Kick-off: tracked firefighting robot with water cannon and tilting mist fan

Municipal and industrial fire brigades ask for a machine that goes into tunnels, warehouses and plant halls where a crew cannot. It drives in on tracks under remote control, throws a solid or fanned stream of water, and blows a cloud of mist ahead of itself. We expect to build 12 a year. It is a mid-priced machine: cost matters, but not before reliability.

What it must do:
- Water jet of 40 L/s at 10 bar, and at least 350 L/min of mist carried by 40,000 m³/h of air.
- Stream and mist raised from 10 degrees or lower to at least 40 degrees, in 10 s or less.
- Aim to either side.
- Drive at 4.5 km/h or more, with 100 mm clear under the hull for rubble.
- Tow its two charged supply hoses, each of which drags with up to 6 kN.
- Work for two hours without refilling or recharging.

What it must fit:
- Two 80 mm fire hoses at the rear, on DN80 quarter-turn couplings, at up to 16 bar. One hose alone must be able to feed it.
- An opening 1.6 m wide and 2.2 m high, in driving trim.
- Our customers' trailers: at most 3.0 m long and 2,600 kg dry.
- 24 V electrics, like the brigades' vehicles.

Safety and surroundings:
- Radio control with pictures from 250 m. If the link fails, the robot stops by itself and shuts its water.
- Fan guarding to ISO 13857.
- Smoke, spray, mud and broken masonry are normal. It stands outdoors in frost, so all its water must drain.

Processes, suppliers and source of power are open.

---

**What the loads say**

The jet's recoil follows from its flow. At 10 bar water leaves at about 45 m/s, so 40 kg/s push back with 1.8 kN. Two hoses add 12 kN when the robot drives. At a planned mass of 2.2 t the weight is 21.6 kN, so towing alone needs a grip of 12/21.6 = 0.56, and towing while the jet runs 0.64. Grip, not power, will limit the pull.

**Diesel or battery**

Fan, mist pump and auxiliaries take about 57 kW. Two hours of that is 114 kWh, or some 760 kg of battery at 0.15 kWh/kg. My itemised mass with a diesel is 2,330 kg, of which engine, cooling and exhaust are 385. The exchange gives 2,705 kg before any electric motor, over the 2,600 limit. So a 104 kW four-cylinder diesel sits low in front and drives tracks, fan, mist pump and tilt through oil. The fuel tank holds about 294 x 224 x 780 mm = 51 L. At some 17 L/h that is near three hours.

**Aiming without a turntable**

The fan duct lies over the rear half and tilts about a hinge at the back. Its inlet is about 950 mm across, and at the lowest tilt it sinks 164 mm below deck level, between the top rails. The top then stands at 1,931 mm. A turntable would have to lift the inlet clear of the deck, to about 2,100 mm. That leaves 100 mm under the doorway for slewing ring, frame and clearance, and the full water flow would need a rotary joint. The tracks can already turn the robot on the spot, so they aim it sideways. The price is coarser aiming, with the hoses dragged round.

**Tracks that slip before they stall**

Each side has a chain of 59 links of 90 mm on a nine-tooth sprocket of 131.6 mm pitch radius. One hose's 6 kN asks 790 N m. At a grip of 0.7 a track slips at 7.6 kN, or 1,000 N m. The travel drive, a 20 cm³ piston motor with a 30:1 planetary gearbox and a spring-applied brake, gives 1,800 N m. At 112 rpm it makes 5.4 km/h.

Wheels fixed to the hull would leave a few of them carrying everything on rubble. Eight road wheels therefore run in four rocking bogies, which swing 10.8 degrees each way and lift a wheel by 56 mm. On level ground each wheel carries on average 2.7 kN on two sealed 6205 bearings.

In reverse at rated torque the chain pulls the idler with up to 2 x 13.7 = 27 kN. The grease adjuster holds 29 kN, then yields on nitrogen up to 52 kN. That load, 40 mm from the shoulder of the idler's 50 mm axle seat, gives 170 MPa. The fillet raises that to 410, against a yield of 650 for quenched and tempered 42CrMo4.

**Lifting the duct**

Even if all 190 kg of the duct hung at its outlet, the moment would be about 2 kN m. Two cylinders of 50 mm bore push with 7.9 kN each at 40 bar. Their shortest arm is 333 mm, at full lift, so they give 5.2 kN m pushing and 3.6 pulling. The recoil acts 344 mm above the hinge and asks 0.6 kN m. Both cylinders together swallow 1.07 L over their 274 mm stroke, so 8 L/min covers 5 to 45 degrees in 8 s. Load-holding valves keep the angle if a hose bursts.

The duct turns on two 30 mm C45 pins. With 10 kN on each, 15 mm from its boss, the bending stress is about 60 MPa.

**The fan and its blades**

A 28 cm³ piston motor turns the rotor directly at 2,600 rpm. It gives 92 N m at 230 bar, against an estimated 88 for the blades, which is a thin margin. Their torque must be measured before release, and blades or motor changed if it is higher. Two 6208 bearings carry the spindle, and seven stainless vanes hold the whole stator in the cone.

The 16 blades are A356 investment castings, because a twisted aerofoil 192 times a year is slow to mill and too few for die casting. Each weighs about 0.66 kg with its centroid at 183 mm, so it pulls with 9.0 kN. A clamping screw at 26 kN holds only 2 x 0.15 x 26 = 7.8 kN by friction. So each foot has a hook on both faces, behind 200 mm shoulders in hub and clamp disc. Each hook carries 4.5 kN on 154 mm², or 29 MPa, and the screw only clamps.

A screen with 8 mm slots stands 29 mm from the nearest turning part, where ISO 13857 asks 20.

At the outlet the gap round the jet pipe alone would be nearly 300 mm. A stainless grille of two rings and four spokes, welded into the nozzle ring's band, leaves gaps of 96 mm at most, 915 mm from the rotor. It blocks 5.5% of the outlet. If the air falls as much, some 42,500 of 45,000 m³/h are left.

**Water: one path for volume, one for pressure**

Both inlets have check valves and join in a stainless manifold, so either hose feeds everything. The jet takes supply pressure through a DN65 valve to a nozzle whose conical gap of 960 mm² surrounds a baffle. A sliding sleeve sets fog or jet by hand.

Mist needs more pressure. A booster adds 12 bar and feeds a ring of 48 nozzles round the outlet at 18 bar, each passing 8.3 L/min. A relief valve holds the booster to 24 bar.

Both valves open by motor and shut by spring in about 10 s, so that lost current closes the water without hammer. A master drain empties five low points, and cocks drain the ring and bleed the strainer.

**Hoses across the hinge**

The jet hose, 63.5 mm in the bore, crosses the hinge in one loop. It keeps a radius of 240 mm or more, against the 200 it is rated for. A swivel on the hinge line would save the loop but add a large moving seal in dirty water. Oil hoses and looms also cross in slack loops. The main looms run in the side pods, away from the engine.

**Making twelve a year**

Apart from the wax die for the blades, no moulding or pressing tool pays at 12 machines. Hull, covers and duct are laser-cut, folded or rolled, and welded: S355 for the hull's main plates and the track beams, S235 for its tubes, the covers, the cone and the tanks, 304 for the water pipes. Weldments scatter by about 3 mm over a metre, so tanks, duct, stator and manifold sit on shims or in slots. Bores that must line up are reamed or bored after welding. Chains, drives, pumps, cylinders, valves and cooler cores are bought.

**Assembly and service**

The hull is welded and painted first. Then come fuel tank, running gear, water parts, power pack, oil tank and pods. The duct is finished on a bench with its fan balanced, lowered in, pinned, and joined to its cylinders. Covers come last. Four hatches, a deck lid, a rear door and a belly cover give access, and the strainer basket lifts out through the bay floor. For that the duct must be up, and oil alone would then hold its 190 kg over the fitter's arms. So a steel channel, 272 mm long, is carried on the rear door as a prop. It is laid over the bare rod of one raised cylinder, between barrel and eye, and a screw closes it behind the rod. Lowered onto it, the duct is locked at about 44 degrees. At the 2 kN m reckoned above, the prop carries 2/0.333 = 6 kN. If the cylinders go on pulling with their 3.6 kN m, it carries 5.6/0.333 = 17 kN on 1,016 mm², or 17 MPa on average. But the rod's round eye bears only on the channel's inner edges, so edge pressure and spreading must be worked out before anyone relies on it. A hand pump frees the brakes for towing.

**Check against the brief**

The model below still lacks two changes that this text calls for, a lower place for the master drain and a chafe sleeve on the jet hose, and they hold up its release.

- Jet, 40 L/s at 10 bar: met at the nozzle by calculation. The hose tails have a 57.5 mm bore and run at 15 m/s, so the supply must bring a few bar more than 10. To be tested.
- Mist: 398 L/min, met by nozzle rating. Air: 42,500 m³/h estimated through the outlet grille, to be tested.
- Tilt: 5 to 45 degrees in 8 s, met.
- Side aim: by steering on the spot. Whether the tracks' grip can also swing charged hoses is to be worked out, then tested.
- Speed: 5.4 km/h, met, but not with everything at once. Spraying takes 57 kW and full speed under full pull 52, together more than 104, so the controller slows the tracks.
- Towing: torque met, 790 N m of 1,800. A grip of 0.56 to 0.64 is doubtful on wet floors and to be tested; if it falls short, the shoes' pads must change.
- Clearance: about 113 mm under the belly cover's screws, met.
- Opening: 1,374 mm over the side vents and 1,931 mm high with the duct down, met. Raised fully, it stands near 2,390 mm.
- Length: 2,673 mm over the rear couplings with the duct down, met. Raised fully, the inlet swings back and makes it about 3,000 mm.
- Mass: planned at 2,200 kg, itemised at 2,330 dry. Within the limit, to be weighed.
- Two hours: met by estimate while spraying. At the engine's full 104 kW the tank would last only about 1.6 hours.
- Couplings and 24 V: met, with two DN80 quarter-turn couplings rated for 16 bar and two 12 V batteries in series.
- One hose alone: either inlet feeds both jet and mist, but the full flow through a single hose is to be tested. Some 47 L/s lose about 1 bar every 10 m in it, so at 16 bar only a short one will do. The buyer must be asked what length is needed.
- Radio: receiver rated for 300 m; range and pictures to be tested in buildings. Stop and water shut-off on lost link: met by the circuit, though the fan has no brake and coasts.
- ISO 13857: met at the inlet, and at the outlet by its sizes. The standard's 850 mm for an arm holds for openings up to 120 mm; the grille's are 96 at most, and the rotor is 915 mm away. That needs an assessor's view, and the air is to be measured through the grille.
- Frost: drains provided, but not yet met. The five drain lines pass under the fuel tank, some 65 mm below the master drain, and stay full. The valve must sit low enough for every line to fall to it; a place that keeps the ground clearance is to be worked out, and the draining to be tested.
- Smoke, spray, mud and masonry: the air cleaner has a water separator and the control box is IP67. Running in thick smoke, over broken masonry and with a muddied radiator is not shown, and to be tested.
- Cost: not costed.

The tightest spot is the jet hose. It passes 4 mm from the rear wall with the duct down and 6 mm from the inlet rim with it up, so its length is checked on each robot before the ends are swaged. Scatter and pressure can still close those gaps, so the hose needs a chafe sleeve, not yet drawn.

design.py (build123d, millimetres) builds the pieces and their assembly, and ends with product, the parts list, where each made piece names the folder of its shop programs. Part 1 of 6:

FILE: design.py
"""Tracked firefighting robot with a tilting mist fan. x runs forward from the rear face; the right side is -y."""

from collections import defaultdict
from contextlib import contextmanager
from math import asin, atan, atan2, cos, degrees, hypot, radians, sin, sqrt, tan

from build123d import *
from build123d.topology import SkipClean


# ---- Body
BODY_LENGTH, BODY_HALF, DECK_HALF = 2200, 675, 520
FENDER_Z, SHOULDER_Z, DECK_Z = 690, 990, 1150
NOSE_X, NOSE_HALF = 2475, 490
SKIN, SKIN_RADIUS = 2, 3
EDGE_BREAK = (0.2, 0.5)  # the cut edges of panels and plates are brushed round by so much, and drawn square
SHOULDER_ANGLE = degrees(atan2(BODY_HALF - DECK_HALF, DECK_Z - SHOULDER_Z))
FENDER_WALL, FENDER_LIP, FLAP_REACH, FLAP_DROP = 4, 32, 40, 52
HATCHES = {"Middle hatch": (707, 1418), "Front hatch": (1468, 2163)}
HATCH_SILL, HATCH_EDGE, HATCH_GAP = 848, 480, 3
HATCH_SWING = 110
HINGE_SPREAD, HINGE_RISE, HINGE_HOLES = 238, 7, (104, 22)
HINGE_BAR = (660, 24, 6)
HATCH_SEAL, HATCH_SQUEEZE = (3, 8, 10), 0.5  # thickness, lap under the panel, reach into the opening
LATCH_Z, LATCH_OPENING, LATCH_HOLES, LATCH_THROW = 923, (72, 92), (84, 76), 14
HANDLE_UP, HANDLE_SPAN, HANDLE_SHIFT = 112, 200, {"Middle hatch": 0, "Front hatch": 16}
VENT, VENT_OPENING, VENT_HOLES, VENT_BOW = (212, 108), (184, 80), (196, 92), 12
SIDE_VENTS, HATCH_VENT = [(481, 902), (481, 792), (1605, 768), (2044, 768)], (1605, 920)
REAR_VENTS = [(535, 785), (535, 895)]
WINDOW, WINDOW_OPENING, WINDOW_HOLES, WINDOW_AT = (208, 188), (180, 160), (194, 174), (1601, 112)
FILLER_AT, FILLER_BORE, FILLER_CIRCLE = (210, 135), 52, 72
FILLER_VENT, FILLER_BODY, FILLER_TAIL = 20, 30, 60  # depth under the panel of the neck's vent port, of its body and of its hose tail
LABELS, LABEL, LABEL_HOLES = [(208, 72), (78, 196)], (96, 22), 82
REAR_LAMP_AT, LAMP_HOLES = (545, 1025), 66
POCKET_X, POCKET_Y, POCKET_Z, POCKET_HEIGHT = 2340, 440, 837, 148
HEADLAMP_Y, HEADLAMP_BORE, HEADLAMP_HOLES = 508, 82, 104
MARKER_AT, STOP_AT, ANTENNA_X = (205, 728), (-440, 950), 1670
REAR_STOP_AT = (150, 110)  # on the left shoulder
TETHER_AT = (260, 110)  # socket for the control desk's cable, beside it
SLOT, SLOT_PITCH, SLOT_ROWS = (360, 22), (380, 30), 8  # cooling air inlets in the nose
SCOOPS = {"Low scoop": (290, 300, 48, 70, 45), "High scoop": (390, 300, 78, 102, 150), "Rear scoop": (200, 76, 45, 76, 60)}  # length, width, two heights, ramp
SCOOP_X, SCOOP_Y, SCOOP_LIP, REAR_SCOOP_AT = 2185, 190, 35, (45, 478)
SCOOP_THROAT = (50, 280)  # in the deck, wholly ahead of the partition
LIFTING_X, LIFTING_BASE, LIFTING_WALL = (670, 1785), 130, 16
SILL_SCREWS, SILL_Z = [60 + 260 * k for k in range(9)], 701
STRIP_SCREWS, DECK_SCREWS = (190, 340, 850), (1030, 1330, 1630, 1930, 2170)
LID, LID_X, LID_LAP = (560, 660), 1335, 30  # over the oil filter, the pumps and the engine
CLINCH_HOLE = 8.7  # for M6 self-clinching nuts
PILOT = 3.2  # for 4.2 tapping screws

# ---- Hull
HULL_HALF, HULL_WALL, BELLY_WALL = 400, 8, 6
HULL_OUT = HULL_HALF + HULL_WALL
SCATTER = 3  # each way, over a metre of a weldment
BELLY_Z, STERN_Z, BOW_X, BOW_Z = 120, 400, 2396, 450
KEEL = [(STERN_Z - BELLY_Z, BELLY_Z), (BOW_X - BOW_Z + BELLY_Z, BELLY_Z), (BOW_X, BOW_Z)]
RAIL_WIDTH, RAIL_HEIGHT, RAIL_WALL = 30, 60, 5
RAIL_Y, RAIL_Z = HULL_HALF + RAIL_WIDTH / 2, DECK_Z - SKIN - RAIL_HEIGHT / 2
HULL_WINDOWS = [(60, 700, 720, 905), (850, 1190, 720, 905), (1285, 1405, 720, 1040), (1480, 2105, 720, 1040)]
EDGE_GUARDS = {"Long edge guard": HULL_WINDOWS[0], "Short edge guard": HULL_WINDOWS[2]}  # under the looms
POD_DRAINS = [(x, HULL_OUT + 22) for x in (380, 1340, 1790)]
BELLY_COVER, BELLY_COVER_X = (460, 660, 4), 1130  # under booster, valves and pumps
PARTITION_X, GROMMET, GROMMETS = 2123, 80, [(540, 900), (590, 780)]  # between cold nose and engine bay
NOSE_LOOMS = [(-612, 790), (-596, 780), (-580, 770)]  # where they pass the right pod wall
BAY_X, BAY_Z = 1000, 940
BAY_SCREWS, BAY_SCREW_Z = (100, 480, 900), 962
LOOM_GLAND, VIDEO_GLAND = (130, 215), (95, 215)
DOOR, DOOR_Z, DOOR_HOLES = (770, 205), 802, (370, 88)
DOOR_PULL, DOOR_PULL_Z = (120, 45, 10), 742  # span, height, rod
PROP, PROP_AT, PROP_HOLES = (30, 54, 8), (200, 830), 160  # room for a tilt cylinder's rod, depth and wall; its place and screws on the rear door
MEMBER, MEMBER_HOLES = (80, 20), (180, 250, 330)  # cross members
PUMP_BED, ENGINE_BEDS, RADIATOR_BED = (1130, 230), [(1440, 320), (2000, 320)], (2230, 440)
FORMER_WALL, FORMER_BAND, UPSTAND = 8, 28, (12, 20)

# ---- Running gear
TRACK_Y, PITCH, SHOE_WIDTH = 560, 90, 180  # the shoes run 21 inside the fender's lip, and the chain floats 6
PIN_Z, LINK_RISE, SHOE_UNDER, BUSH_D = 70, 22, 38, 26  # pin over the floor, rail over the pin, shoe under the pin
TEETH, GROUND_LINKS, SLOPE_LINKS, WRAP_LINKS, TOP_LINKS = 9, 20, 4, 4, 23
PITCH_R = PITCH / 2 / sin(radians(180 / TEETH))
SPROCKET_X, IDLER_X, END_Z = 172, 2292, 462
SPROCKET_WALL, GUIDE_WALL, GUIDE_Y = 25, 8, 48
DRIVE_PILOT, DRIVE_CIRCLE, DRIVE_FLANGE = 140, 168, 196  # travel drive
DOUBLER = (300, 10)
DRIVE_Y = HULL_OUT + DOUBLER[1]
BOGIE_X, BOGIE_Z, BOGIE_REACH, BOGIE_HALF, BOGIE_WALL = (675, 1805), 230, 290, 62, 12
TREAD_D, FLANGE_D, WHEEL_HALF, CHAIN_HALF = 102, 170, 56, 46
WHEEL_DROP = BOGIE_Z - PIN_Z - LINK_RISE - TREAD_D / 2
AXLE_D, CAP_CIRCLE, HUB_PILOT, HUB_CIRCLE, HUB_HALF = 25, 106, 80, 98, 78
PIVOT_D, PIVOT_BUSH, PIVOT_CIRCLE, CROSS_TUBE = 60, 68, 48, (76, 8)
TIE, TIE_AT, BUFFER, BUFFER_DOME = 40, (145, -32), (60, 70), 28
PIVOT_BUSH_LENGTH, THRUST_WALL, NIPPLE_ANGLE = 40, 4, 35
BEAM_X, BEAM_Z, BEAM_Y, BEAM_WALL, BEAM_END = (625, 1785), (315, 490), 622, 6, 10
BEAM_RIB = (200, 300, 66, 10)  # reach past the beam's end, length inside it, height, thickness
SKIDS, SKID = {"Short skid": (310, (837, 1626)), "Long skid": (430, (1225,))}, 70
ROLLER_X, ROLLER_Z, ROLLER_TREAD = (555, 1870), 548, 42
ROLLER_BUSH, ROLLER_SEAT, ROLLER_HALF, ROLLER_STUB = (20, 26, 22, 3, 32), 50, 60, 17  # bush: bore, seat, length, flange, its diameter (ISO 2795)
SLIDER, SLIDER_WALL, SLIDE, SLIDE_PLAY = (300, 120), 25, (-60, 20), 0.8  # idler slide
SLIDER_FACE = HULL_OUT + SLIDE_PLAY / 2 + SLIDER_WALL
GUIDE_RAIL, GUIDE_RAIL_X, GUIDE_LIP, GUIDE_HOLES = (280, 50, 38), 2160, 12, 110
YOKE_REACH, YOKE_ARM, YOKE_PAD, YOKE_WALL = 235, 60, 40, 80  # behind the idler's inner face
IDLER_AXLE, IDLER_TAIL, AXLE_TIGHT = 60, 50, 0.06  # H7/s6 in yoke and slider
ADJUSTER_REACH, ADJUSTER_FOOT, ADJUSTER_HOLES, ADJUSTER_DROP = IDLER_X - YOKE_REACH - BEAM_X[1], 14, 48, 50
IDLER_PILOT, IDLER_CIRCLE, IDLER_SEAT = 96, 113, 20
IDLER_RIM, IDLER_HOLES = 36, (34, 172)
BEARINGS = {"6205": (25, 52, 15), "6208": (40, 80, 18), "32010": (50, 80, 20)}
LIP_SEALS = {"Lip seal": (40, 55, 7), "Wheel seal": (35, 52, 7), "Idler seal": (IDLER_AXLE, 80, 8), "Roller seal": (30, 40, 5), "Pivot seal": (60, 68, 4)}
# Packs that take up the weldments' scatter: diameter, bore, mean thickness
SHIMS = {"Tank shim": (24, 9, 4), "Roller shim": (30, 11, 2), "Hinge shim": (42, 30.2, 3), "Floor shim": (18, 6.4, 4), "Vane shim": (20, 10.5, 3)}
WHEEL_CORD, WHEEL_GROOVE, WHEEL_SHOULDER = 1.5, (27.3, 2.1), 31  # O-ring under a wheel's collar, squeezed 22%; what bears on a 6205's inner ring
TIGHT, CUP_TIGHT = 0.015, 0.03  # of a bearing's turning ring: N7 in a wheel, m5 on the spindle; P7 for the idler's cups
BUSH_TIGHT, BUSH_PLAY = 0.07, 0.15  # pressing a bush in closes its bore, and leaves about 0.09 of the play

# ---- Duct; s runs along its axis from the inlet, and angles run from the top toward the right side
INLET_AT, TILT, TILT_RANGE = (-12, 1440), 17, (5, 45)
DUCT_LENGTH, INLET_R, OUTLET_R, DUCT_WALL = 1050, 465, 339, 3
TAPER = degrees(atan((INLET_R - OUTLET_R) / DUCT_LENGTH))
SEAM_GAP = 1.8  # degrees left open under each strap
STRAP, STRAP_S, RIB_D, RIB_S = (60, 8), (14, 1026), 10, (395, 500)
TRUNNION_RIB = (8, 45, 40)  # thickness, depth, degrees to each side
HINGE_X, HINGE_PIN, EAR_Y, EAR_WALL = 110, 30, 385, 16
TRUNNION_S, RAM_Y, RAM_BASE, RAM_PIN, RAM_EYE, BARE_ROD = 445, 472, (575, 1000), 25, 24, 122
GUARD_S, GUARD_WALL, GUARD_MESH, GUARD_SCREW_S, GUARD_TABS = 2, 3, 50, 26, (0, 45, 90, 150, 210, 270, 315)
SCREEN_WIRE, SCREEN_GAP = 2, 8  # ISO 13857: a slot of 8 wants 20 to the rotor
VANES, VANE_START, VANE_S, VANE_WALL = 7, 5, 268, 4
VANE_SCREWS, VANE_GAP = [(-80, -11), (0, 11), (80, -11)], SHIMS["Vane shim"][2]
STAY_S, STAY_SCREWS = 805, [(-111, 0), (111, 0)]
DRUM, DRUM_S, BULKHEAD_S = (273, 3), (150, 380), (304, 316)
SLEEVE_D, SLEEVE_S, COVER_S, COVER_CIRCLE, SEAL_CIRCLE = 110, (158, 330), 470, 152, 96
COVER_SCREWS, FAN_BEARING_S, SPINDLE_S, SPINDLE_END = (55, 125, 235, 305), (160, 310), (82, 388), 35
KEY, KEY_S = (32, 10, 8), (112, 366)  # DIN 6885 keys
JAW_S, JAW_HUB, JAW_GAP = 344, 45, 24  # jaw coupling size 38
BLADES, BLADE_S, BLADE_CIRCLE, HUB_D, HUB_S = 16, (60, 120), 220, 270, (80, 141)
BLADE_ROWS = [(130, 70, 13, 45), (150, 70, 8.5, 42), (290, 75, 8, 18), (436, 70, 3, 11)]  # radius, chord, thickness, pitch angle
BLADE_FOOT, BLADE_HEEL, BLADE_CAMBER, BALANCE_CIRCLE = (84.3, 136), 24, 0.06, 250
HOOK_SEAT, HOOK_PLAY, HOOK_HEIGHT, HOOK_ROOM = 200, 0.1, 7, 8  # diameter of the shoulders that the blades hook behind, and its play; a hook's height, and a shoulder's
HOOK_FILLET, HOOK_SEAT_FILLET = 3, 1  # at the root of a hook and of a shoulder
HOOK_FLANK = (HOOK_FILLET + HOOK_HEIGHT) / 2  # from a clamping face to the middle of the flank that bears
HEEL_PILOT, CLAMP_DISC_WALL, CLAMP_DISC_BORE, CLAMP_DISC_HOLE, BLADE_HOLE = 168, 14, 70, 10.5, 11
SAE_B_PILOT, SAE_B_HOLES, SAE_C_PILOT, SAE_C_HOLES = 101.6, 146, 127, 181
JET_TUBE, JET_CORNER, JET_ANGLE, JET_BEND, JET_RUN, JET_END = (76.1, 3), 867, 55, 152, 535, 1060  # DN65
JET_THREAD, JET_PITCH, JET_TIP = 75.18, 2.309, 1225  # G2 1/2
JET_BORE, JET_BARREL, JET_THROAT, JET_LIFT, JET_SPIDER = 58, 80, 125, 8, (70, 57, 69)  # spider: diameter, from, to
SPRAY_CONE, SPRAY_RANGE, SPRAY_SCREW, SPRAY_SLOT = 20, (-25, 10), 104, (8.2, 3)  # the sleeve goes from wide fog to a straight jet
BAND_S, BAND_R, BAND_WALL = (1030, 1068), 344, 4  # the band clears the cone by 2.6 to 5 all round
GRILLE_S, GRILLE_RINGS, GRILLE_BAR = 1055, (142, 244), (6, 8)  # radii of the rings; width and depth of a bar
RING_TUBE, RING_R, RING_ARC, RING_SEAM = (42.4, 5), 344, 359.95, 4.5
RING_S = BAND_S[1] + RING_TUBE[0] / 2
NOZZLE_ROWS = [(16, 11.25, 0), (32, 0, 55)]  # count, first angle, lean toward the axis
TAB_S, DRAIN_LEAN, DUCT_BUMPER = 1005, -50, (48, 20)
FEED_TUBE, FEED_ANGLE, FEED_LENGTH, FEED_LIFT, FEED_STAY_S = (30, 2), 143, 440, 42, 700
CAMERA_S, POST, POST_WALL = (200, 847), (40, 55, 58), 5
CLIP_S, PLUG_S, SENSOR_S, SENSOR_HOLES = (82, 295, 646), 940, 590, 56
RISER_CLIP_S, RISER_CLIP_ANGLES = 514, {-1: 110, 1: 250}
JUNCTION_S, JUNCTION_ANGLES = 545, {-1: 158, 1: 202}
HOSE_HOLE_S, HOSE_HOLES, PICKUP_AT = 445, (189, 197, 207), (466, 214)  # the fan motor's three hoses and its cable
ELBOWS, BULKHEAD_STEM = {"Bulkhead elbow": (30, 16, 40), "Drain elbow": (20, 8, 28)}, 40  # ISO 8434-1 20S and 12S: thread, bore, body
HOSE_ELBOWS = ("Bulkhead elbow", "Bulkhead elbow", "Drain elbow")

# ---- Machinery under the covers
CRANK_Z, BELL_X, SAE_4_PILOT, SAE_4_CIRCLE = 540, 1370, 361.95, 381
PUMP_PLATE, PUMP_SPIGOT, PUMP_VENTS = (420, 12), (SAE_4_PILOT - 0.05, 4), (310, 8)
TRAVEL_PUMP, GEAR_PUMP, GEAR_OUTLETS = (300, 20), (186, 16), (1005, 920, 845)  # length and flange of each; x of the fan, booster and tilt sections
RADIATOR, SHROUD_D, SHROUD_Z, SHROUD_HOLE = (75, 620, 600), 546, 760, 560  # front face, width, height
RADIATOR_X, RADIATOR_MOUNT, NECK = 2180, (60, 40), 90  # the mounts stand under the centre of mass of radiator and oil cooler
RADIATOR_Z = RADIATOR_BED[1] + RADIATOR_MOUNT[1]
SHROUD_SQUEEZE = 2.5  # a quarter of the sponge seal round the shroud
TOP_PIN, TOP_PIN_AT, TOP_BUSH = 16, (2160, 270), 30
TOP_STAY, TOP_STAY_Z, TOP_STAY_SCREWS = (64, 6), 1100, (40, 1066)  # width and wall; its upper face; span and height of its screws
FAN_GUARD_X, FAN_GUARD_R, FAN_GUARD_CIRCLE, FAN_GUARD_FOOT = 2058, (69, 279), 624, 3
EXHAUST_X, EXHAUST_Y, EXHAUST_BEND, EXHAUST_WALL, EXHAUST_LAP = 1570, 280, 105, 1.5, 24  # EXHAUST_Y: end of the engine's stub
BELLOWS_D, LAGGING_D = 86, 120
COOLER_SCREWS, COOLER_PORTS = [(y, z) for y in (-298, 298) for z in (250, 440)], [(-350, 1030), (-350, 972)]
ENGINE_MOUNT = (70, 50)
TANKS = {"Fuel": (430, 155, 300), "Oil": (1020, 690, 440)}  # middle x, bottom z, length
TANK_HEIGHT, TANK_WALL, TANK_END, TANK_LUG = 230, 3, 6, 25
TANK_BOSS, TANK_CIRCLE, TANK_FLANGE = (140, 88, 12), 122, 8
TANK_HALF = HULL_HALF - SHIMS["Tank shim"][2]
STUBS, STUB_LENGTH = {"Hose stub": (38, 32), "Drain stub": (19, 14), "Fuel stub": (12, 8)}, 40  # bore of the hose, bore of the stub
SUCTION_THREAD, SUCTION_BORE, SUCTION_AT, CHARGE_AT = 59.61, 48, (950, 290), (1200, 240)  # G2: 146 L/min at 1.3 m/s
SEALS, CORD, GROOVE = {"Inlet": 73, "Jet": 78, "Mist": 48, "Tank": 95}, 4, (5.3, 3.2)  # O-ring bores; the cord is squeezed 20% and fills 74% of its groove
INLET_Y, INLET_Z, HEADER_X, FLANGE, FLANGE_HOLES, FLANGE_WALL = 171, 455, 650, 110, 82, 12
SOCKET, SPIGOT, SPIGOT_GROOVE = (80, 90, 48), 30, (22.5, 4.8)  # inlet socket: bore, outside, length; a coupling's spigot seals in its bore
ELBOW_R, CROSS_ARM, CROSS_BRANCH = 95, 76, 42  # DN65 weld fittings
HEADER_STAY, HEADER_LUG_WALL, HEADER_LAP = (60, 8), 6, 20  # width and wall of the stay; lap past the bolts and the tube's middle
HEADER_BOLTS, HEADER_BOLT_Z = 40, 360  # distance between the two bolts, and the height of their middle
WATER_HOSES, TAIL_WALL = {"Jet": (63.5, 79, 50), "Mist": (32, 44, 30)}, 3  # bore and outside of each hose, and the length of its tails
JET_ELBOW, UNION_NECKS, VALVE_NECK = 60, {"Jet": 80, "Mist": 22}, 18
JET_SWING = 27  # the elbow is turned to the right about the pipe, where the cone leaves the hose a wider loop
AUX_AT, BLEED_AT = (200, 595), (-235, 545)
STRAINER_X, STRAINER_TOP = HEADER_X + CROSS_BRANCH + 55, 400
DRAIN_AT, DRAIN_BODY, DRAIN_HOLES, DRAIN_PITCH = (-170, 205), (110, 44), 134, 20
RELIEF_THREAD, RELIEF_X, RELIEF_LEAN, OVERFLOW_AT = 33.25, 1085, 40, (850, -100)  # G1
BOOSTER_Y, BOOSTER_Z, MIST_VALVE_AT = -255, 345, (990, 540)
VALVES = {"Jet": (110, 100, 62, 82, 11), "Mist": (80, 70, 38, 60, 9)}  # square, length, bore, hole pattern, holes
ACTUATORS = {"Jet": (130, 180), "Mist": (120, 90)}  # width, height
POD_Y, BOX_X, BOX, GLAND_Z, GLAND_PITCH = 540, 950, (260, 184, 100), 48, 24
BOARD, BOARD_HOLES, BOARD_Z = (200, 170, 1.6), [(x, y) for x in (-72, 0, 72) for y in (-79, 79)] + [(-72, 0), (72, 0)], 40
BATTERY, BATTERY_X, CLAMP_HOLES, TRAY_WALL = (278, 175, 190), (870, 1160), 218, 6
BATTERY_PAD, PAD_SQUEEZE = (50, 10), 3  # width and thickness of the sponge strip by which a clamp presses on its battery
CLAMP_TOP = BATTERY[2] + BATTERY_PAD[1] - PAD_SQUEEZE
SPLITTER_X, ISOLATOR_X, RECEIVER_X, ECU_X, CAN_X, CAN_Z, TAIL_AT = 175, 1375, 1545, 1690, 1925, 900, (1850, 762)
CAN_D, CAN_MOUTH, CAN_SCREWS, BREATH_D = 180, 190, 50, 70
VIDEO_AT, LEVERS_AT, LEVER_SCREWS = (1080, 995), (1345, 950), (90, 112)  # on the right hull side, under the middle hatch
FEET = {"unit": 150, "can": 200}  # distance between the two screws

X, Y, Z = Vector(1, 0, 0), Vector(0, 1, 0), Vector(0, 0, 1)
SIDES = {-1: "right", 1: "left"}
CUT, BASE = Mode.SUBTRACT, (Align.CENTER, Align.CENTER, Align.MIN)


# ======================================================================== Modelling helpers
def corner(before, at, after, radius):
    """Start, middle and end of the arc that rounds a corner."""
    u, v = (before - at).normalized(), (after - at).normalized()
    half = radians(u.get_angle(v)) / 2
    back = radius / tan(half)
    return at + u * back, at + (u + v).normalized() * (radius / sin(half) - radius), at + v * back


def outline(points):
    """A face through (x, y) corners; (x, y, r) is a rounded one."""
    at = [Vector(p[0], p[1]) for p in points]
    arcs = [corner(at[k - 1], at[k], at[(k + 1) % len(at)], p[2]) if len(p) > 2 and p[2] else (at[k],) for k, p in enumerate(points)]
    edges = []
    for arc, following in zip(arcs, arcs[1:] + arcs[:1]):
        if len(arc) == 3:
            edges.append(Edge.make_three_point_arc(*arc))
        if (following[0] - arc[-1]).length > 1e-6:
            edges.append(Edge.make_line(arc[-1], following[0]))
    face = Face(Wire(edges))
    return face if face.normal_at().Z > 0 else -face


def strip(points, wall, radius):
    """The section of a bent sheet. The metal lies left of the points; (x, y, r) has an inside radius of its own."""
    at = [Vector(p[0], p[1]) for p in points]
    left = [Z.cross((b - a).normalized()) for a, b in zip(at, at[1:])]
    near, far = [], []
    for point, p, before, after in zip(at, points, left[:1] + left, left + left[-1:]):
        other = point + (before + after) * (wall / (1 + before.dot(after)))
        turn, r = before.cross(after).Z, p[2] if len(p) > 2 else radius
        radii = (0, 0) if abs(turn) < 1e-9 else (r + wall, r) if turn > 0 else (r, r + wall)
        near.append((point.X, point.Y, radii[0]))
        far.append((other.X, other.Y, radii[1]))
    return outline(near + far[::-1])


def profile(points, bevel=0.5):
    """Half section of a turned piece from (diameter, z) corners; square outside corners are chamfered."""
    at = [Vector(p[0] / 2, p[1]) for p in points]
    sense = sum(a.cross(b).Z for a, b in zip(at, at[1:] + at[:1]))
    corners = []
    for k, p in enumerate(points):
        u, v = (at[k - 1] - at[k]).normalized(), (at[(k + 1) % len(at)] - at[k]).normalized()
        if bevel and len(p) == 2 and p[0] and abs(u.dot(v)) < 1e-6 and v.cross(u).Z * sense > 0:
            corners += [tuple(at[k] + w * bevel)[:2] for w in (u, v)]
        else:
            corners.append((p[0] / 2, *p[1:]))
    return Plane.XZ * outline(corners)


def block(xs, ys, zs, radius=0, along=Axis.Z, mode=Mode.ADD):
    """A box between two x, two y and two z, with its edges along one axis rounded."""
    (x0, x1), (y0, y1), (z0, z1) = sorted(xs), sorted(ys), sorted(zs)
    box = Solid.make_box(x1 - x0, y1 - y0, z1 - z0, Plane((x0, y0, z0)))
    add(box.fillet(radius, box.edges().filter_by(along)) if radius else box, mode=mode)


def barrel(d, start, way, mode=Mode.ADD):
    """A cylinder from start over the vector way."""
    add(Solid.make_cylinder(d / 2, Vector(way).length, Plane(start, z_dir=way)), mode=mode)


def pierce(d, spots, depth=12):
    """Holes square to a face, at places whose z points out of it."""
    with Locations(*spots):
        Cylinder(d / 2, 2 * depth, mode=CUT)


def seal_groove(kind, spot):
    """Groove for an O-ring, in the face that spot's z points into; the pressure is inside, so the ring lies against the outer wall."""
    outer = SEALS[kind] / 2 + CORD
    inner = outer - GROOVE[0]
    add(spot * (Solid.make_cylinder(outer, GROOVE[1]) - Solid.make_cylinder(inner, GROOVE[1])), mode=CUT)


def opening(size, spots, radius=6, depth=6):
    with Locations(*spots):
        block(span(size[0]), span(size[1]), span(2 * depth), radius, mode=CUT)


def slot(d, spots, depth=4):
    """Holes that let a screw move along x by a weldment's scatter."""
    for spot in spots:
        with BuildSketch(spot, mode=Mode.PRIVATE) as hole:
            SlotCenterToCenter(2 * SCATTER, d)
        extrude(hole.sketch, depth, both=True, mode=CUT)


def span(size, middle=0):
    return middle - size / 2, middle + size / 2


def pair(distance, at=Pos()):
    return [at * Pos(x, 0) for x in span(distance)]


def four(size, at=Pos()):
    return [at * Pos(x, y) for x in span(size[0]) for y in span(size[1])]


def circle(d, count, at=Pos(), start=0):
    return [at * Rot(0, 0, start + 360 * k / count) * Pos(d / 2, 0) for k in range(count)]


def facing(point, normal, x=None):
    """A place whose z is normal."""
    normal = Vector(normal).normalized()
    return Plane(point, x_dir=x or (Y if abs(normal.X) > 0.99 else X - normal * normal.X), z_dir=normal).location


def flank(side, x, z, y=BODY_HALF):
    """A place on an upright side face: z points outward and y up."""
    return facing((x, side * y, z), Y * side, X * -side)


def shoulder(side, x, up):
    return flank(side, x, SHOULDER_Z) * Rot(-SHOULDER_ANGLE, 0, 0) * Pos(0, up)


def stern(y, z, x=-SKIN):
    return facing((x, y, z), -X, -Y)


def shell_r(s):
    return INLET_R - s * tan(radians(TAPER))


def on_shell(s, angle, lift=0):
    """A place on the duct's skin, in the duct's frame: x runs down the cone and z points outward."""
    return Rot(angle, 0, 0) * Pos(s, 0, shell_r(s)) * Rot(0, TAPER, 0) * Pos(0, 0, lift)


def on_axis(s):
    return Pos(s, 0, 0) * Rot(0, 90, 0)


def on_ring(angle, lean, lift=0):
    """A place on the nozzle ring's tube, in the duct's frame."""
    return Rot(angle, 0, 0) * Pos(RING_S, 0, RING_R) * Rot(0, 90 + lean, 0) * Pos(0, 0, RING_TUBE[0] / 2 + lift)


def beside(s, angle, x, y, lift=0):
    """A place on the skin x further down the cone and y round it."""
    s += x * cos(radians(TAPER))
    return on_shell(s, angle - degrees(y / shell_r(s)), lift)


def make_plate(face, wall):
    with BuildPart() as plate:
        extrude(face, wall, dir=Z)
    return plate.part


def make_turned(points, bevel=0.5):
    with BuildPart() as piece:
        revolve(profile(points, bevel), Axis.Z)
    return piece.part


def make_tube(d, wall, length):
    with BuildPart() as tube:
        with BuildSketch():
            Circle(d / 2)
            Circle(d / 2 - wall, mode=CUT)
        extrude(amount=length)
    return tube.part


def box_section(width, height, wall):
    with BuildSketch() as section:
        RectangleRounded(width, height, 1.5 * wall)
        RectangleRounded(width - 2 * wall, height - 2 * wall, 0.5 * wall, mode=CUT)
    return section.sketch


# ---- Places that follow from the sizes
DUCT = Pos(INLET_AT[0], 0, INLET_AT[1]) * Rot(0, -TILT, 0)
HINGE = (DUCT.inverse() * Pos(HINGE_X, 0, RAIL_Z)).position
TRUNNION = (DUCT * Pos(TRUNNION_S, 0, 0)).position
VANE_ANGLES = [VANE_START + 360 * k / VANES for k in range(VANES)]
JET_WAY = Vector(cos(radians(JET_ANGLE)), 0, sin(radians(JET_ANGLE)))
JET_START = X * JET_CORNER - JET_WAY * JET_RUN
JET_ELBOW_AT = facing(JET_START, Y, Y.cross(JET_WAY)) * Rot(0, -JET_SWING, 0) * Pos(-ELBOW_R, 0)
JET_UNION = JET_ELBOW_AT * Rot(0, 0, JET_ELBOW) * facing(X * ELBOW_R, Y)
FEED_ELBOW = on_ring(FEED_ANGLE, TAPER - 90, FEED_LIFT - RING_TUBE[0] / 2)
CHEEK = [Vector(BODY_LENGTH + 2, DECK_HALF, DECK_Z + 0.8), Vector(BODY_LENGTH + 2, BODY_HALF, SHOULDER_Z), Vector(NOSE_X, NOSE_HALF, SHOULDER_Z)]


def cheek(side, along, z):
    """A place on the upright face of a nose cheek."""
    way = (CHEEK[2] - CHEEK[1]).normalized()
    at = CHEEK[1] + way * along
    return facing((at.X, side * at.Y, z), (-way.Y, side * way.X, 0), Vector(-side * way.X, -way.Y, 0))


def ram_length(tilt):
    """Distance between a tilt cylinder's eyes."""
    top = (Pos(HINGE_X, 0, RAIL_Z) * Rot(0, -tilt, 0) * Pos(X * TRUNNION_S - HINGE)).position
    return hypot(top.X - RAM_BASE[0], top.Z - RAM_BASE[1])


RAM_LENGTH = ram_length(TILT)
RAM_STROKE = [ram_length(tilt) - RAM_LENGTH for tilt in TILT_RANGE]
PROP_LENGTH = round(BARE_ROD + RAM_STROKE[1] - 34)  # the rod's eye has a radius of 31
PROP_SCREW = facing((PROP_LENGTH / 2 - 30, PROP[0] / 2 + PROP[2], 42), Y)


def chain_pins():
    """The chain's pins in x and z: along the floor, round the idler, back along the top and round the sprocket."""
    middle = (SPROCKET_X + IDLER_X) / 2
    foot, centre = Vector(middle - PITCH * GROUND_LINKS / 2, PIN_Z), Vector(SPROCKET_X, END_Z)
    way = (centre - foot).normalized().rotate(Axis.Z, degrees(asin(PITCH_R * cos(radians(180 / TEETH)) / (centre - foot).length)))
    rear = [foot + way * PITCH * k for k in range(1, SLOPE_LINKS)]
    spoke = (foot + way * PITCH * SLOPE_LINKS - centre).normalized() * PITCH_R
    rear += [centre + spoke.rotate(Axis.Z, -360 * k / TEETH) for k in range(WRAP_LINKS + 1)]
    front = [Vector(2 * middle - p.X, p.Y) for p in rear]
    top = [front[-1] + (rear[-1] - front[-1]) * (k / TOP_LINKS) for k in range(1, TOP_LINKS)]
    return [foot + X * PITCH * k for k in range(GROUND_LINKS + 1)] + front + top + rear[::-1], degrees(atan2(spoke.Y, spoke.X))


PINS, TOOTH_PHASE = chain_pins()
BUFFER_CENTRE = (TIE_AT[0] + BUFFER[0] / 2 - BUFFER_DOME, TIE_AT[1] + TIE / 2 + BUFFER[1] - BUFFER_DOME)
BOGIE_ROCK = round(degrees(asin((BEAM_Z[0] - BOGIE_Z - BUFFER_DOME) / hypot(*BUFFER_CENTRE)) - atan2(BUFFER_CENTRE[1], BUFFER_CENTRE[0])), 1)
MASTER_DRAIN = facing((STERN_Z - DRAIN_AT[1], *DRAIN_AT), -X - Z, -Y)
HEADER_SEAT = facing((BOGIE_X[0] - CROSS_TUBE[0] / 2, 0, HEADER_BOLT_Z), X, Z)
FORMER_X = [x for x0, x1 in HATCHES.values() for x in (x0, x1 - FORMER_WALL)]
POD_WALL_X = FORMER_X[-1] + FORMER_WALL + SKIN / 2


def across(x, distance, side):
    """Two screws through a fender, one beside the other."""
    return [Pos(x, side * POD_Y + y, FENDER_Z) for y in span(distance)]


def fender_screws(side):
    splitter, can = across(SPLITTER_X, FEET["unit"], side), [spot for x in span(CAN_SCREWS, CAN_X) for spot in across(x, FEET["can"], side)]
    if side < 0:
        box = [spot for x in span(BOX[0] - 40, BOX_X) for spot in across(x, BOX[1] + 24, side)]
        return {"splitter": splitter, "can": can, "box": box, "units": across(RECEIVER_X, FEET["unit"], side) + across(ECU_X, FEET["unit"], side)}
    return {"splitter": splitter, "can": can, "clamps": [spot for x in BATTERY_X for spot in across(x, CLAMP_HOLES, side)], "units": across(ISOLATOR_X, FEET["unit"], side)}


def tank_lugs(kind):
    x, z, length = TANKS[kind]
    return [(lug, z + TANK_HEIGHT - TANK_LUG) for lug in span(length + 2 * TANK_LUG, x)]


def video_screws():
    return [(VIDEO_AT[0], z) for z in span(FEET["unit"], VIDEO_AT[1])]


def lever_screws():
    return [(x, LEVERS_AT[1] + LEVER_SCREWS[1]) for x in span(LEVER_SCREWS[0], LEVERS_AT[0])]


def top_stay_screws():
    return [(x, TOP_STAY_SCREWS[1]) for x in span(TOP_STAY_SCREWS[0], TOP_PIN_AT[0])]


def guide_bolts():
    return [(GUIDE_RAIL_X + x, z) for x in (-GUIDE_HOLES, 0, GUIDE_HOLES) for z in span(SLIDER[1] + 0.4 + GUIDE_RAIL[1] - GUIDE_LIP, END_Z)]


# ======================================================================== Hull
def make_hull_side():
    top = RAIL_Z - RAIL_HEIGHT / 2
    with BuildPart() as side:
        with BuildSketch(Plane.XZ):
            add(outline([(0, STERN_Z), *[(*p, 12) for p in KEEL], (BOW_X, FENDER_Z), (BODY_LENGTH, 890, 30), (BODY_LENGTH, top), (0, top)]))
            for x0, x1, z0, z1 in HULL_WINDOWS:
                with Locations(((x0 + x1) / 2, (z0 + z1) / 2)):
                    RectangleRounded(x1 - x0, z1 - z0, 25, mode=CUT)
            for d, spots in (
                (DRIVE_PILOT + 0.4, [(SPROCKET_X, END_Z)]),
                (13.5, circle(DRIVE_CIRCLE, 8, Pos(SPROCKET_X, END_Z), 22.5)),
                (CROSS_TUBE[0] + 0.4, [(x, BOGIE_Z) for x in BOGIE_X]),
                (11, [(x, ROLLER_Z) for x in ROLLER_X]),
                (40.4, [RAM_BASE]),
                (13.5, guide_bolts()),
                (9, top_stay_screws()),
                (8, tank_lugs("Fuel") + tank_lugs("Oil")),
                (6, [(x, BAY_SCREW_Z) for x in BAY_SCREWS] + video_screws() + lever_screws()),
            ):
                with Locations(*spots):
                    Circle(d / 2, mode=CUT)
        extrude(amount=HULL_WALL / 2, both=True)
    return side.part


def make_doubler():
    """Spreads the chain's pull on a travel drive out to the belly and the rear wall"""
    with BuildPart() as doubler:
        Cylinder(DOUBLER[0] / 2, DOUBLER[1], align=BASE)
        Hole(DRIVE_PILOT / 2 + 0.2)
        pierce(13.5, circle(DRIVE_CIRCLE, 8, start=22.5))
        x, z = tank_lugs("Fuel")[0]
        pierce(13.5, pair(2 * (x - SPROCKET_X), Pos(0, z - END_Z)))  # room for the tip of a tank bolt
    return doubler.part


def belly_screws(drop=0):
    length, width = (size - LID_LAP for size in BELLY_COVER[:2])
    return [facing((BELLY_COVER_X + i * length / 2, k * width / 2, BELLY_Z - drop), -Z) for i in (-1, 0, 1) for k in (-1, 0, 1) if i or k]


def make_belly():
    with BuildPart() as belly:
        extrude(Plane.XZ * strip([(HULL_WALL, STERN_Z - HULL_WALL), *KEEL, (BOW_X, FENDER_Z)], BELLY_WALL, 14), HULL_HALF, both=True)
        pierce(30, [Pos(x, 0, BELLY_Z) for x in (850, 1650)])  # drains
        pierce(44, [Pos(*OVERFLOW_AT, BELLY_Z)])
        opening([size - 2 * LID_LAP for size in BELLY_COVER[:2]], [Pos(BELLY_COVER_X, 0, BELLY_Z)], 40, 12)
        opening([size + 2 for size in DRAIN_BODY], [MASTER_DRAIN], 6, 12)
        pierce(6, belly_screws() + pair(DRAIN_HOLES, MASTER_DRAIN))
    return belly.part


def make_belly_cover():
    with BuildPart() as cover:
        block(span(BELLY_COVER[0], BELLY_COVER_X), span(BELLY_COVER[1]), (BELLY_Z - BELLY_COVER[2], BELLY_Z), 20)
        pierce(7, belly_screws())
    return cover.part


def make_partition():
    """Closes the hull round the radiator's shroud, so that the fan draws outside air only; water passes its lower corners"""
    foot = BELLY_Z + PARTITION_X + SKIN - KEEL[1][0] + BELLY_WALL * sqrt(2)
    right = [(HULL_HALF - 20, foot), (HULL_HALF, foot + 20), (HULL_HALF, DECK_Z - SKIN)]
    with BuildPart() as wall:
        with BuildSketch(Plane.YZ.offset(PARTITION_X)):
            add(outline(right + [(-y, z) for y, z in right[::-1]]))
            with Locations((0, SHROUD_Z)):
                Circle(SHROUD_HOLE / 2, mode=CUT)
            with Locations(*COOLANT, *COOLER_PORTS):
                Circle(25, mode=CUT)
        extrude(amount=SKIN)
        pierce(CLINCH_HOLE, fan_guard_screws())
    return wall.part


def make_pod_wall():
    """Closes a pod's front former against the engine's hot air"""
    out = BODY_HALF - 20
    with BuildPart() as wall:
        with BuildSketch(Plane.YZ):
            add(outline([(HULL_OUT + 18, FENDER_Z + 18, 8), (out, FENDER_Z + 18, 8), (out, SHOULDER_Z - 8, 8), (DECK_HALF - 8, DECK_Z - 20, 8), (HULL_OUT + 40, DECK_Z - 20, 8),
                         (HULL_OUT + 40, DECK_Z - 95, 8), (HULL_OUT + 18, DECK_Z - 120, 8)]))
            with Locations(*GROMMETS):
                Circle(GROMMET / 2, mode=CUT)
        extrude(amount=SKIN / 2, both=True)
    return wall.part


def make_grommet(bore, hole=GROMMET, width=8):
    half = [(bore, width / 2), (hole + 12, width / 2), (hole + 12, SKIN / 2), (hole, SKIN / 2)]
    return make_turned(half + [(d, -z) for d, z in half[::-1]])


def make_loom_grommet():
    with BuildPart() as grommet:
        add(make_grommet(0))
        pierce(8, [Pos(y + GROMMETS[1][0], z - GROMMETS[1][1]) for y, z in NOSE_LOOMS])
    return grommet.part


def make_edge_guard(name):
    x0, x1, _, _ = EDGE_GUARDS[name]
    with BuildPart() as guard:
        block(span(x1 - x0 - 50), span(HULL_WALL + 5), (-10, 4), 2, Axis.X)
        block(span(x1 - x0), span(HULL_WALL), (-10, 0), mode=CUT)
    return guard.part


def door_screws():
    return [stern(y, z) for y in (-DOOR_HOLES[0], 0, DOOR_HOLES[0]) for z in span(2 * DOOR_HOLES[1], DOOR_Z)]


def make_rear_wall():
    with BuildPart() as wall:
        block((0, HULL_WALL), span(2 * HULL_HALF), (STERN_Z - HULL_WALL, BAY_Z - SKIN))
        opening((DOOR[0] - 70, DOOR[1] - 66), [stern(0, DOOR_Z)], 20, 12)
        pierce(6, door_screws())
        for y in span(2 * INLET_Y):
            pierce(SOCKET[0] + 4, [stern(y, INLET_Z)])
            pierce(13.5, four((FLANGE_HOLES, FLANGE_HOLES), stern(y, INLET_Z)))
        pierce(20.5, [stern(y, AUX_AT[1]) for y in span(2 * AUX_AT[0])])
        pierce(16.5, [stern(*BLEED_AT)])
    return wall.part


def make_rear_door():
    with BuildPart() as door:
        block((-SKIN, 0), span(DOOR[0]), span(DOOR[1], DOOR_Z), 6, Axis.X)
        pierce(6.6, door_screws() + pair(DOOR_PULL[0], stern(0, DOOR_PULL_Z)))
        pierce(CLINCH_HOLE, pair(PROP_HOLES, stern(*PROP_AT)))
    return door.part


def make_duct_prop():
    """Locks the raised duct: it is laid over the bare rod of a tilt cylinder, between barrel and eye. Its cross screw ties the legs behind the rod, at the eye's end"""
    room, depth, wall = PROP
    half = room / 2 + wall
    with BuildPart() as prop:
        extrude(Plane.YZ * strip([(-half, depth), (-half, 0), (half, 0), (half, depth)], wall, wall), PROP_LENGTH / 2, both=True)
        pierce(6.6, pair(PROP_HOLES))
        pierce(9, [PROP_SCREW], wall + 2)
        pierce(8, [PROP_SCREW * Pos(0, 0, -2 * half)], wall + 2)
    return prop.part


def make_door_pull():
    half, top = DOOR_PULL[0] / 2, DOOR_PULL[1] - DOOR_PULL[2] / 2
    with BuildPart() as pull:
        with BuildLine(Plane.XZ):
            FilletPolyline((-half, 0), (-half, top), (half, top), (half, 0), radius=15)
        with BuildSketch():
            with Locations((-half, 0)):
                Circle(DOOR_PULL[2] / 2)
        sweep()
        pierce(6, pair(DOOR_PULL[0]))
    return pull.part


def make_cross_tube():
    return make_tube(*CROSS_TUBE, 2 * HULL_OUT)


def make_header_stay():
    """Welded to the rear cross tube, it carries the manifold's front end. x points up from between its bolts"""
    width, wall = HEADER_STAY
    with BuildPart() as stay:
        block((BOGIE_Z - HEADER_BOLT_Z - HEADER_LAP, HEADER_BOLTS / 2 + HEADER_LAP), span(width), (-wall, 0), 5)
        pierce(10, pair(HEADER_BOLTS))
    return stay.part


def make_cross_member():
    """Bed for engine, radiator, booster and valve block"""
    with BuildPart() as member:
        Box(MEMBER[0], 2 * HULL_HALF, MEMBER[1])
        pierce(12, [Pos(0, side * y) for y in MEMBER_HOLES for side in SIDES])
    return member.part


def make_top_rail():
    """Its threads are drilled and tapped after welding, through one jig that spans both rails."""
    with BuildPart() as rail:
        extrude(Plane.YZ * box_section(RAIL_WIDTH, RAIL_HEIGHT, RAIL_WALL), BODY_LENGTH, dir=X)
        barrel(44.4, (HINGE_X, -RAIL_WIDTH, 0), Y * 2 * RAIL_WIDTH, CUT)
        pierce(5, [Pos(x, 0, RAIL_HEIGHT / 2) for x in STRIP_SCREWS + DECK_SCREWS], 8)
    return rail.part


def make_hinge_boss(bore=HINGE_PIN):
    """Holds the tilt pin in the top rail; both bosses are reamed in line after welding. A cross screw keeps the pin"""
    with BuildPart() as boss:
        mouth, lead = HINGE_PIN + 1, (HINGE_PIN + 1 - bore) / 2
        revolve(profile([(bore, lead), (mouth, 0), (44, 0), (44, 60), (mouth, 60), (bore, 60 - lead)], 1), Axis.Z)
        barrel(9, (0, 0, 48), X * 30, CUT)
    return boss.part

def make_hinge_pin():
    with BuildPart() as pin:
        revolve(profile([(0, -26), (HINGE_PIN - BUSH_PLAY, -26), (HINGE_PIN - BUSH_PLAY, 62), (0, 62)], 1), Axis.Z)
        barrel(8, (-20, 0, 48), X * 40, CUT)
    return pin.part


def make_stud(collar, tail, tail_d):
    """A pin for a cylinder's eye: its tail is welded in a plate, and a washer and bolt keep the eye."""
    end = collar + RAM_EYE + 0.5
    with BuildPart() as stud:
        revolve(profile([(0, -tail), (tail_d, -tail), (tail_d, 0), (tail_d + 20, 0), (tail_d + 20, collar - 12), (36, collar - 4), (36, collar), (RAM_PIN - 0.05, collar), (RAM_PIN - 0.05, end), (0, end)]), Axis.Z)
        barrel(10, (0, 0, end), Z * -26, CUT)
    return stud.part


def make_cylinder_stud():
    return make_stud(RAM_Y - RAM_EYE / 2 - 0.2 - HULL_OUT, HULL_WALL, 40)


def make_washer(d, bore, wall=6):
    with BuildPart() as washer:
        Cylinder(d / 2, wall, align=BASE)
        Hole(bore / 2)
    return washer.part


def make_pin_washer():
    return make_washer(48, 11, 4)


def make_lifting_eye():
    half = LIFTING_BASE / 2
    with BuildPart() as eye:
        with BuildSketch(Plane.XZ):
            add(outline([(-half, 0), (half, 0), (half, 12), (34, 88, 30), (-34, 88, 30), (-half, 12)]))
            with Locations((0, 47)):
                Circle(21, mode=CUT)
        extrude(amount=LIFTING_WALL / 2, both=True)
    return eye.part


def make_fender(side):
    front, edge = NOSE_X + 3, BODY_HALF - 2 * FENDER_WALL
    length = strip([(front + FLAP_REACH, FENDER_Z - FLAP_DROP), (front, FENDER_Z), (-4, FENDER_Z), (-4 - FLAP_REACH, FENDER_Z - FLAP_DROP)], FENDER_WALL, FENDER_WALL)
    lip = strip([(BODY_HALF, FENDER_Z - FENDER_LIP), (BODY_HALF, FENDER_Z), (edge - 20, FENDER_Z)], FENDER_WALL, FENDER_WALL)
    with BuildPart() as fender:
        extrude(Plane.XZ.offset(-HULL_OUT) * length, edge - 4 - HULL_OUT, dir=Y)
        extrude(Plane.YZ.offset(6) * lip, front - 16, dir=X)
        pierce(12, [Pos(*at, FENDER_Z) for at in POD_DRAINS])
        if side < 0:
            mirror(about=Plane.XZ, mode=Mode.REPLACE)
        pierce(CLINCH_HOLE, [spot for spots in fender_screws(side).values() for spot in spots])
    return fender.part


def make_right_fender():
    return make_fender(-1)


def make_left_fender():
    return make_fender(1)


def make_upstand():
    """Takes the screws along the foot of a side panel"""
    with BuildPart() as bar:
        block((0, BODY_LENGTH), span(UPSTAND[0]), (0, UPSTAND[1]))
        pierce(6, [facing((x, 0, SILL_Z - FENDER_Z), Y) for x in SILL_SCREWS])
    return bar.part


def make_former():
    """Rib of a side pod and seat of a hatch's seal"""
    out, top, band = BODY_HALF - SKIN, DECK_Z - SKIN, FORMER_BAND
    inset = SKIN * tan(radians(SHOULDER_ANGLE / 2))
    knee, crest, rail, foot = SHOULDER_Z - inset, DECK_HALF - inset, HULL_HALF + RAIL_WIDTH + 0.5, out - UPSTAND[0] - 3
    seal, sill, edge = HATCH_SEAL[0], HATCH_SILL - HATCH_SEAL[1] - 1, HATCH_EDGE - HATCH_SEAL[1] - 1
    seat = [(out, sill), (out - seal, sill), (out - seal, knee - seal * inset / SKIN, 3), (crest - seal * inset / SKIN, top - seal, 3), (edge, top - seal), (edge, top)]
    with BuildPart() as former:
        with BuildSketch(Plane.YZ):
            add(outline([(HULL_OUT + 8, FENDER_Z), (foot, FENDER_Z), (foot, FENDER_Z + 22, 2), (out, FENDER_Z + 22), *seat, (rail, top),
                         (rail, top - RAIL_HEIGHT - 6, 4), (HULL_OUT, top - RAIL_HEIGHT - 6), (HULL_OUT, FENDER_Z + 8)]))
            add(outline([(HULL_OUT + band, FENDER_Z + band, 15), (out - band, FENDER_Z + band, 15), (out - band, knee - 12, 15), (crest - 12, top - band, 15), (rail + band, top - band, 15),
                         (rail + band, top - 100, 15), (HULL_OUT + band, top - 125, 15)]), mode=CUT)
        extrude(amount=FORMER_WALL / 2, both=True)
    return former.part


BAY_HALF = HULL_HALF - SHIMS["Floor shim"][2]


def bay_screws():
    return [flank(side, x, BAY_SCREW_Z, BAY_HALF) for x in BAY_SCREWS for side in SIDES]


def make_bay_floor():
    """Floor and front wall of the bay in which the duct tilts; the hoses and the cooling air leave by its opening, and the strainer is drawn through it."""
    under, half = BAY_Z - SKIN, BAY_HALF - SKIN - SKIN_RADIUS
    with BuildPart() as floor:
        extrude(Plane.XZ * strip([(0, under), (BAY_X + SKIN, under), (BAY_X + SKIN, DECK_Z - 1)], SKIN, SKIN_RADIUS), half - 2, both=True)
        extrude(Plane.YZ.offset(10) * strip([(-BAY_HALF, BAY_Z + 38), (-BAY_HALF, under), (BAY_HALF, under), (BAY_HALF, BAY_Z + 38)], SKIN, SKIN_RADIUS), BAY_X - 25, dir=X)
        opening((520, 690), [Pos(430, 0, BAY_Z)], 40)
        opening((190, 180), [Pos(STRAINER_X - 25, 0, BAY_Z)], 40)
        opening((160, 140), [Pos(170, -125, BAY_Z)], 40)  # for the jet hose
        pierce(16.5, [Pos(x, side * y, BAY_Z) for x, y in (LOOM_GLAND, VIDEO_GLAND) for side in SIDES], 3)
        slot(6.6, bay_screws())
    return floor.part


# ======================================================================== Track beams and running gear
def make_beam_face():
    (x0, x1), (z0, z1) = BEAM_X, BEAM_Z
    with BuildPart() as face:
        with BuildSketch(Plane.XZ):
            add(outline([(x0, z0), (x1, z0), (x1, z1), (x0, z1)]))
            for end, roller, way in ((x0, ROLLER_X[0], -1), (x1, ROLLER_X[1], 1)):
                add(outline([(end - way * 20, z0), (end + way * 55, z0 - 18, 5), (end + way * 100, z0 + 42, 5), (end + way * 20, z0 + 72), (end - way * 20, z0 + 72)]))
                add(outline([(end - way * 20, z1 - 30), (end + way * 30, z1 - 30), (roller + way * 12, ROLLER_Z - 28), (roller - way * 12, ROLLER_Z + 26), (end - way * 40, z1 + 25), (end - way * 40, z1 - 30)]))
                with Locations((roller, ROLLER_Z)):
                    Circle(36)
                    Circle(5.5, mode=CUT)
        extrude(amount=HULL_WALL / 2, both=True)
    return face.part


def make_beam_plate(x0, x1):
    with BuildPart() as plate:
        block((x0, x1), span(BEAM_Y - HULL_OUT), (0, BEAM_WALL))
    return plate.part


def make_beam_top():
    return make_beam_plate(*BEAM_X)


def make_beam_bottom():
    """Runs on past the beam's ends as a stop for the bogies' buffers."""
    return make_beam_plate(BEAM_X[0] - BEAM_RIB[0], BEAM_X[1] + BEAM_RIB[0])


def make_beam_rib():
    """Backs a buffer's stop, and runs through the beam's end at x = 0 into the box: 7.2 kN on the stop give 85 MPa"""
    reach, tail, height, wall = BEAM_RIB
    with BuildPart() as rib:
        extrude(Plane.XZ * outline([(-tail, 0), (reach - 8, 0), (reach - 8, 12), (30, height), (-40, height), (-tail, 16)]), wall / 2, both=True)
    return rib.part


def make_beam_end():
    with BuildPart() as end:
        block((0, BEAM_END), (HULL_OUT, BEAM_Y), (BEAM_Z[0] + BEAM_WALL, BEAM_Z[1] - BEAM_WALL))
        pierce(10, pair(ADJUSTER_HOLES, stern(TRACK_Y, END_Z - ADJUSTER_DROP)), 15)
        block((0, BEAM_END), span(BEAM_RIB[3] + 0.4, TRACK_Y), (BEAM_Z[0], BEAM_Z[0] + BEAM_WALL + BEAM_RIB[2]), mode=CUT)
        pierce(30, [stern(HULL_OUT + 66, BEAM_Z[0] + 35)], 15)  # drain
    return end.part


def make_skid(length):
    with BuildPart() as skid:
        extrude(Plane.YZ * box_section(SKID, SKID, 4), length / 2, both=True)
    return skid.part


def make_short_skid():
    return make_skid(SKIDS["Short skid"][0])


def make_long_skid():
    return make_skid(SKIDS["Long skid"][0])


def make_track():
    """Pinned chain with a rubber-padded shoe on each link; its links are drawn as one solid"""
    links = [Pos((a + b) / 2) * Rot(0, 0, degrees(atan2((b - a).Y, (b - a).X))) for a, b in zip(PINS, PINS[1:] + PINS[:1])]
    half = PITCH / 2
    with BuildSketch(Plane.XZ) as rails:
        with Locations(*links):
            add(outline([(-half, LINK_RISE), (-half, -LINK_RISE), (-32, -SHOE_UNDER - 1), (32, -SHOE_UNDER - 1), (half, -LINK_RISE), (half, LINK_RISE)]))
        with Locations(*PINS):
            Circle(LINK_RISE - 1)
        with Locations(*[link * Pos(0, -12) for link in links]):
            Rectangle(32, 18, mode=CUT)
    with BuildSketch(Plane.XZ) as shoes:
        with Locations(*links):
            add(outline([(-41, -SHOE_UNDER), (41, -SHOE_UNDER), (41, -SHOE_UNDER - 10), (33, -PIN_Z), (-33, -PIN_Z), (-41, -SHOE_UNDER - 10)]))
    with BuildPart() as track:
        for y in (-40, 20):
            extrude(Pos(0, y, 0) * rails.sketch, 20, dir=Y)
        extrude(shoes.sketch, SHOE_WIDTH / 2, both=True)
        with Locations(*[facing((p.X, 0, p.Y), Y) for p in PINS]):
            Cylinder(BUSH_D / 2, 44)
            Cylinder(8, 88)
    return track.part


def make_travel_drive():
    """Fixed half of the travel drive, from the doubler's face: flange, spindle, piston motor and port block"""
    with BuildPart() as case:
        revolve(profile([(0, -150), (DRIVE_PILOT - 14, -150), (DRIVE_PILOT - 14, -20), (DRIVE_PILOT, -14), (DRIVE_PILOT, 0), (DRIVE_FLANGE, 0), (DRIVE_FLANGE, 20), (146, 20), (146, 62),
                         (90, 62), (90, 150), (110, 150), (110, 180), (0, 180)], 1), Axis.Z)
        block((-50, 66), span(40), (-148, -60))
        pierce(12, circle(DRIVE_CIRCLE, 8, Pos(0, 0, 10), 22.5), 10)
    return case.part


HUB_FACE = TRACK_Y - SPROCKET_WALL / 2 - DRIVE_Y


def make_travel_drive_hub():
    with BuildPart() as hub:
        revolve(profile([(90.1, 62.3), (150, 62.3), (150, HUB_FACE - 28), (DRIVE_FLANGE, HUB_FACE - 28), (DRIVE_FLANGE, HUB_FACE), (DRIVE_PILOT, HUB_FACE), (DRIVE_PILOT, 204), (84, 204),
                         (84, 212), (60, 218), (0, 218), (0, 181), (111, 181), (111, 149.7), (90.1, 149.7)], 1), Axis.Z)
        pierce(12, circle(DRIVE_CIRCLE, TEETH, Pos(0, 0, HUB_FACE - 14)), 14)
    return hub.part


def make_sprocket():
    seat = BUSH_D / 2 + 0.1
    with BuildPart() as sprocket:
        with BuildSketch():
            Circle(PITCH_R + 20)
            with PolarLocations(PITCH_R, TEETH):
                add(outline([(-seat / sin(radians(42)), 0, seat), (35, -(35 * sin(radians(42)) + seat) / cos(radians(42))), (35, (35 * sin(radians(42)) + seat) / cos(radians(42)))]), mode=CUT)
            Circle(DRIVE_PILOT / 2 + 0.2, mode=CUT)
        extrude(amount=SPROCKET_WALL)
        pierce(13.5, circle(DRIVE_CIRCLE, TEETH), 40)
    return sprocket.part
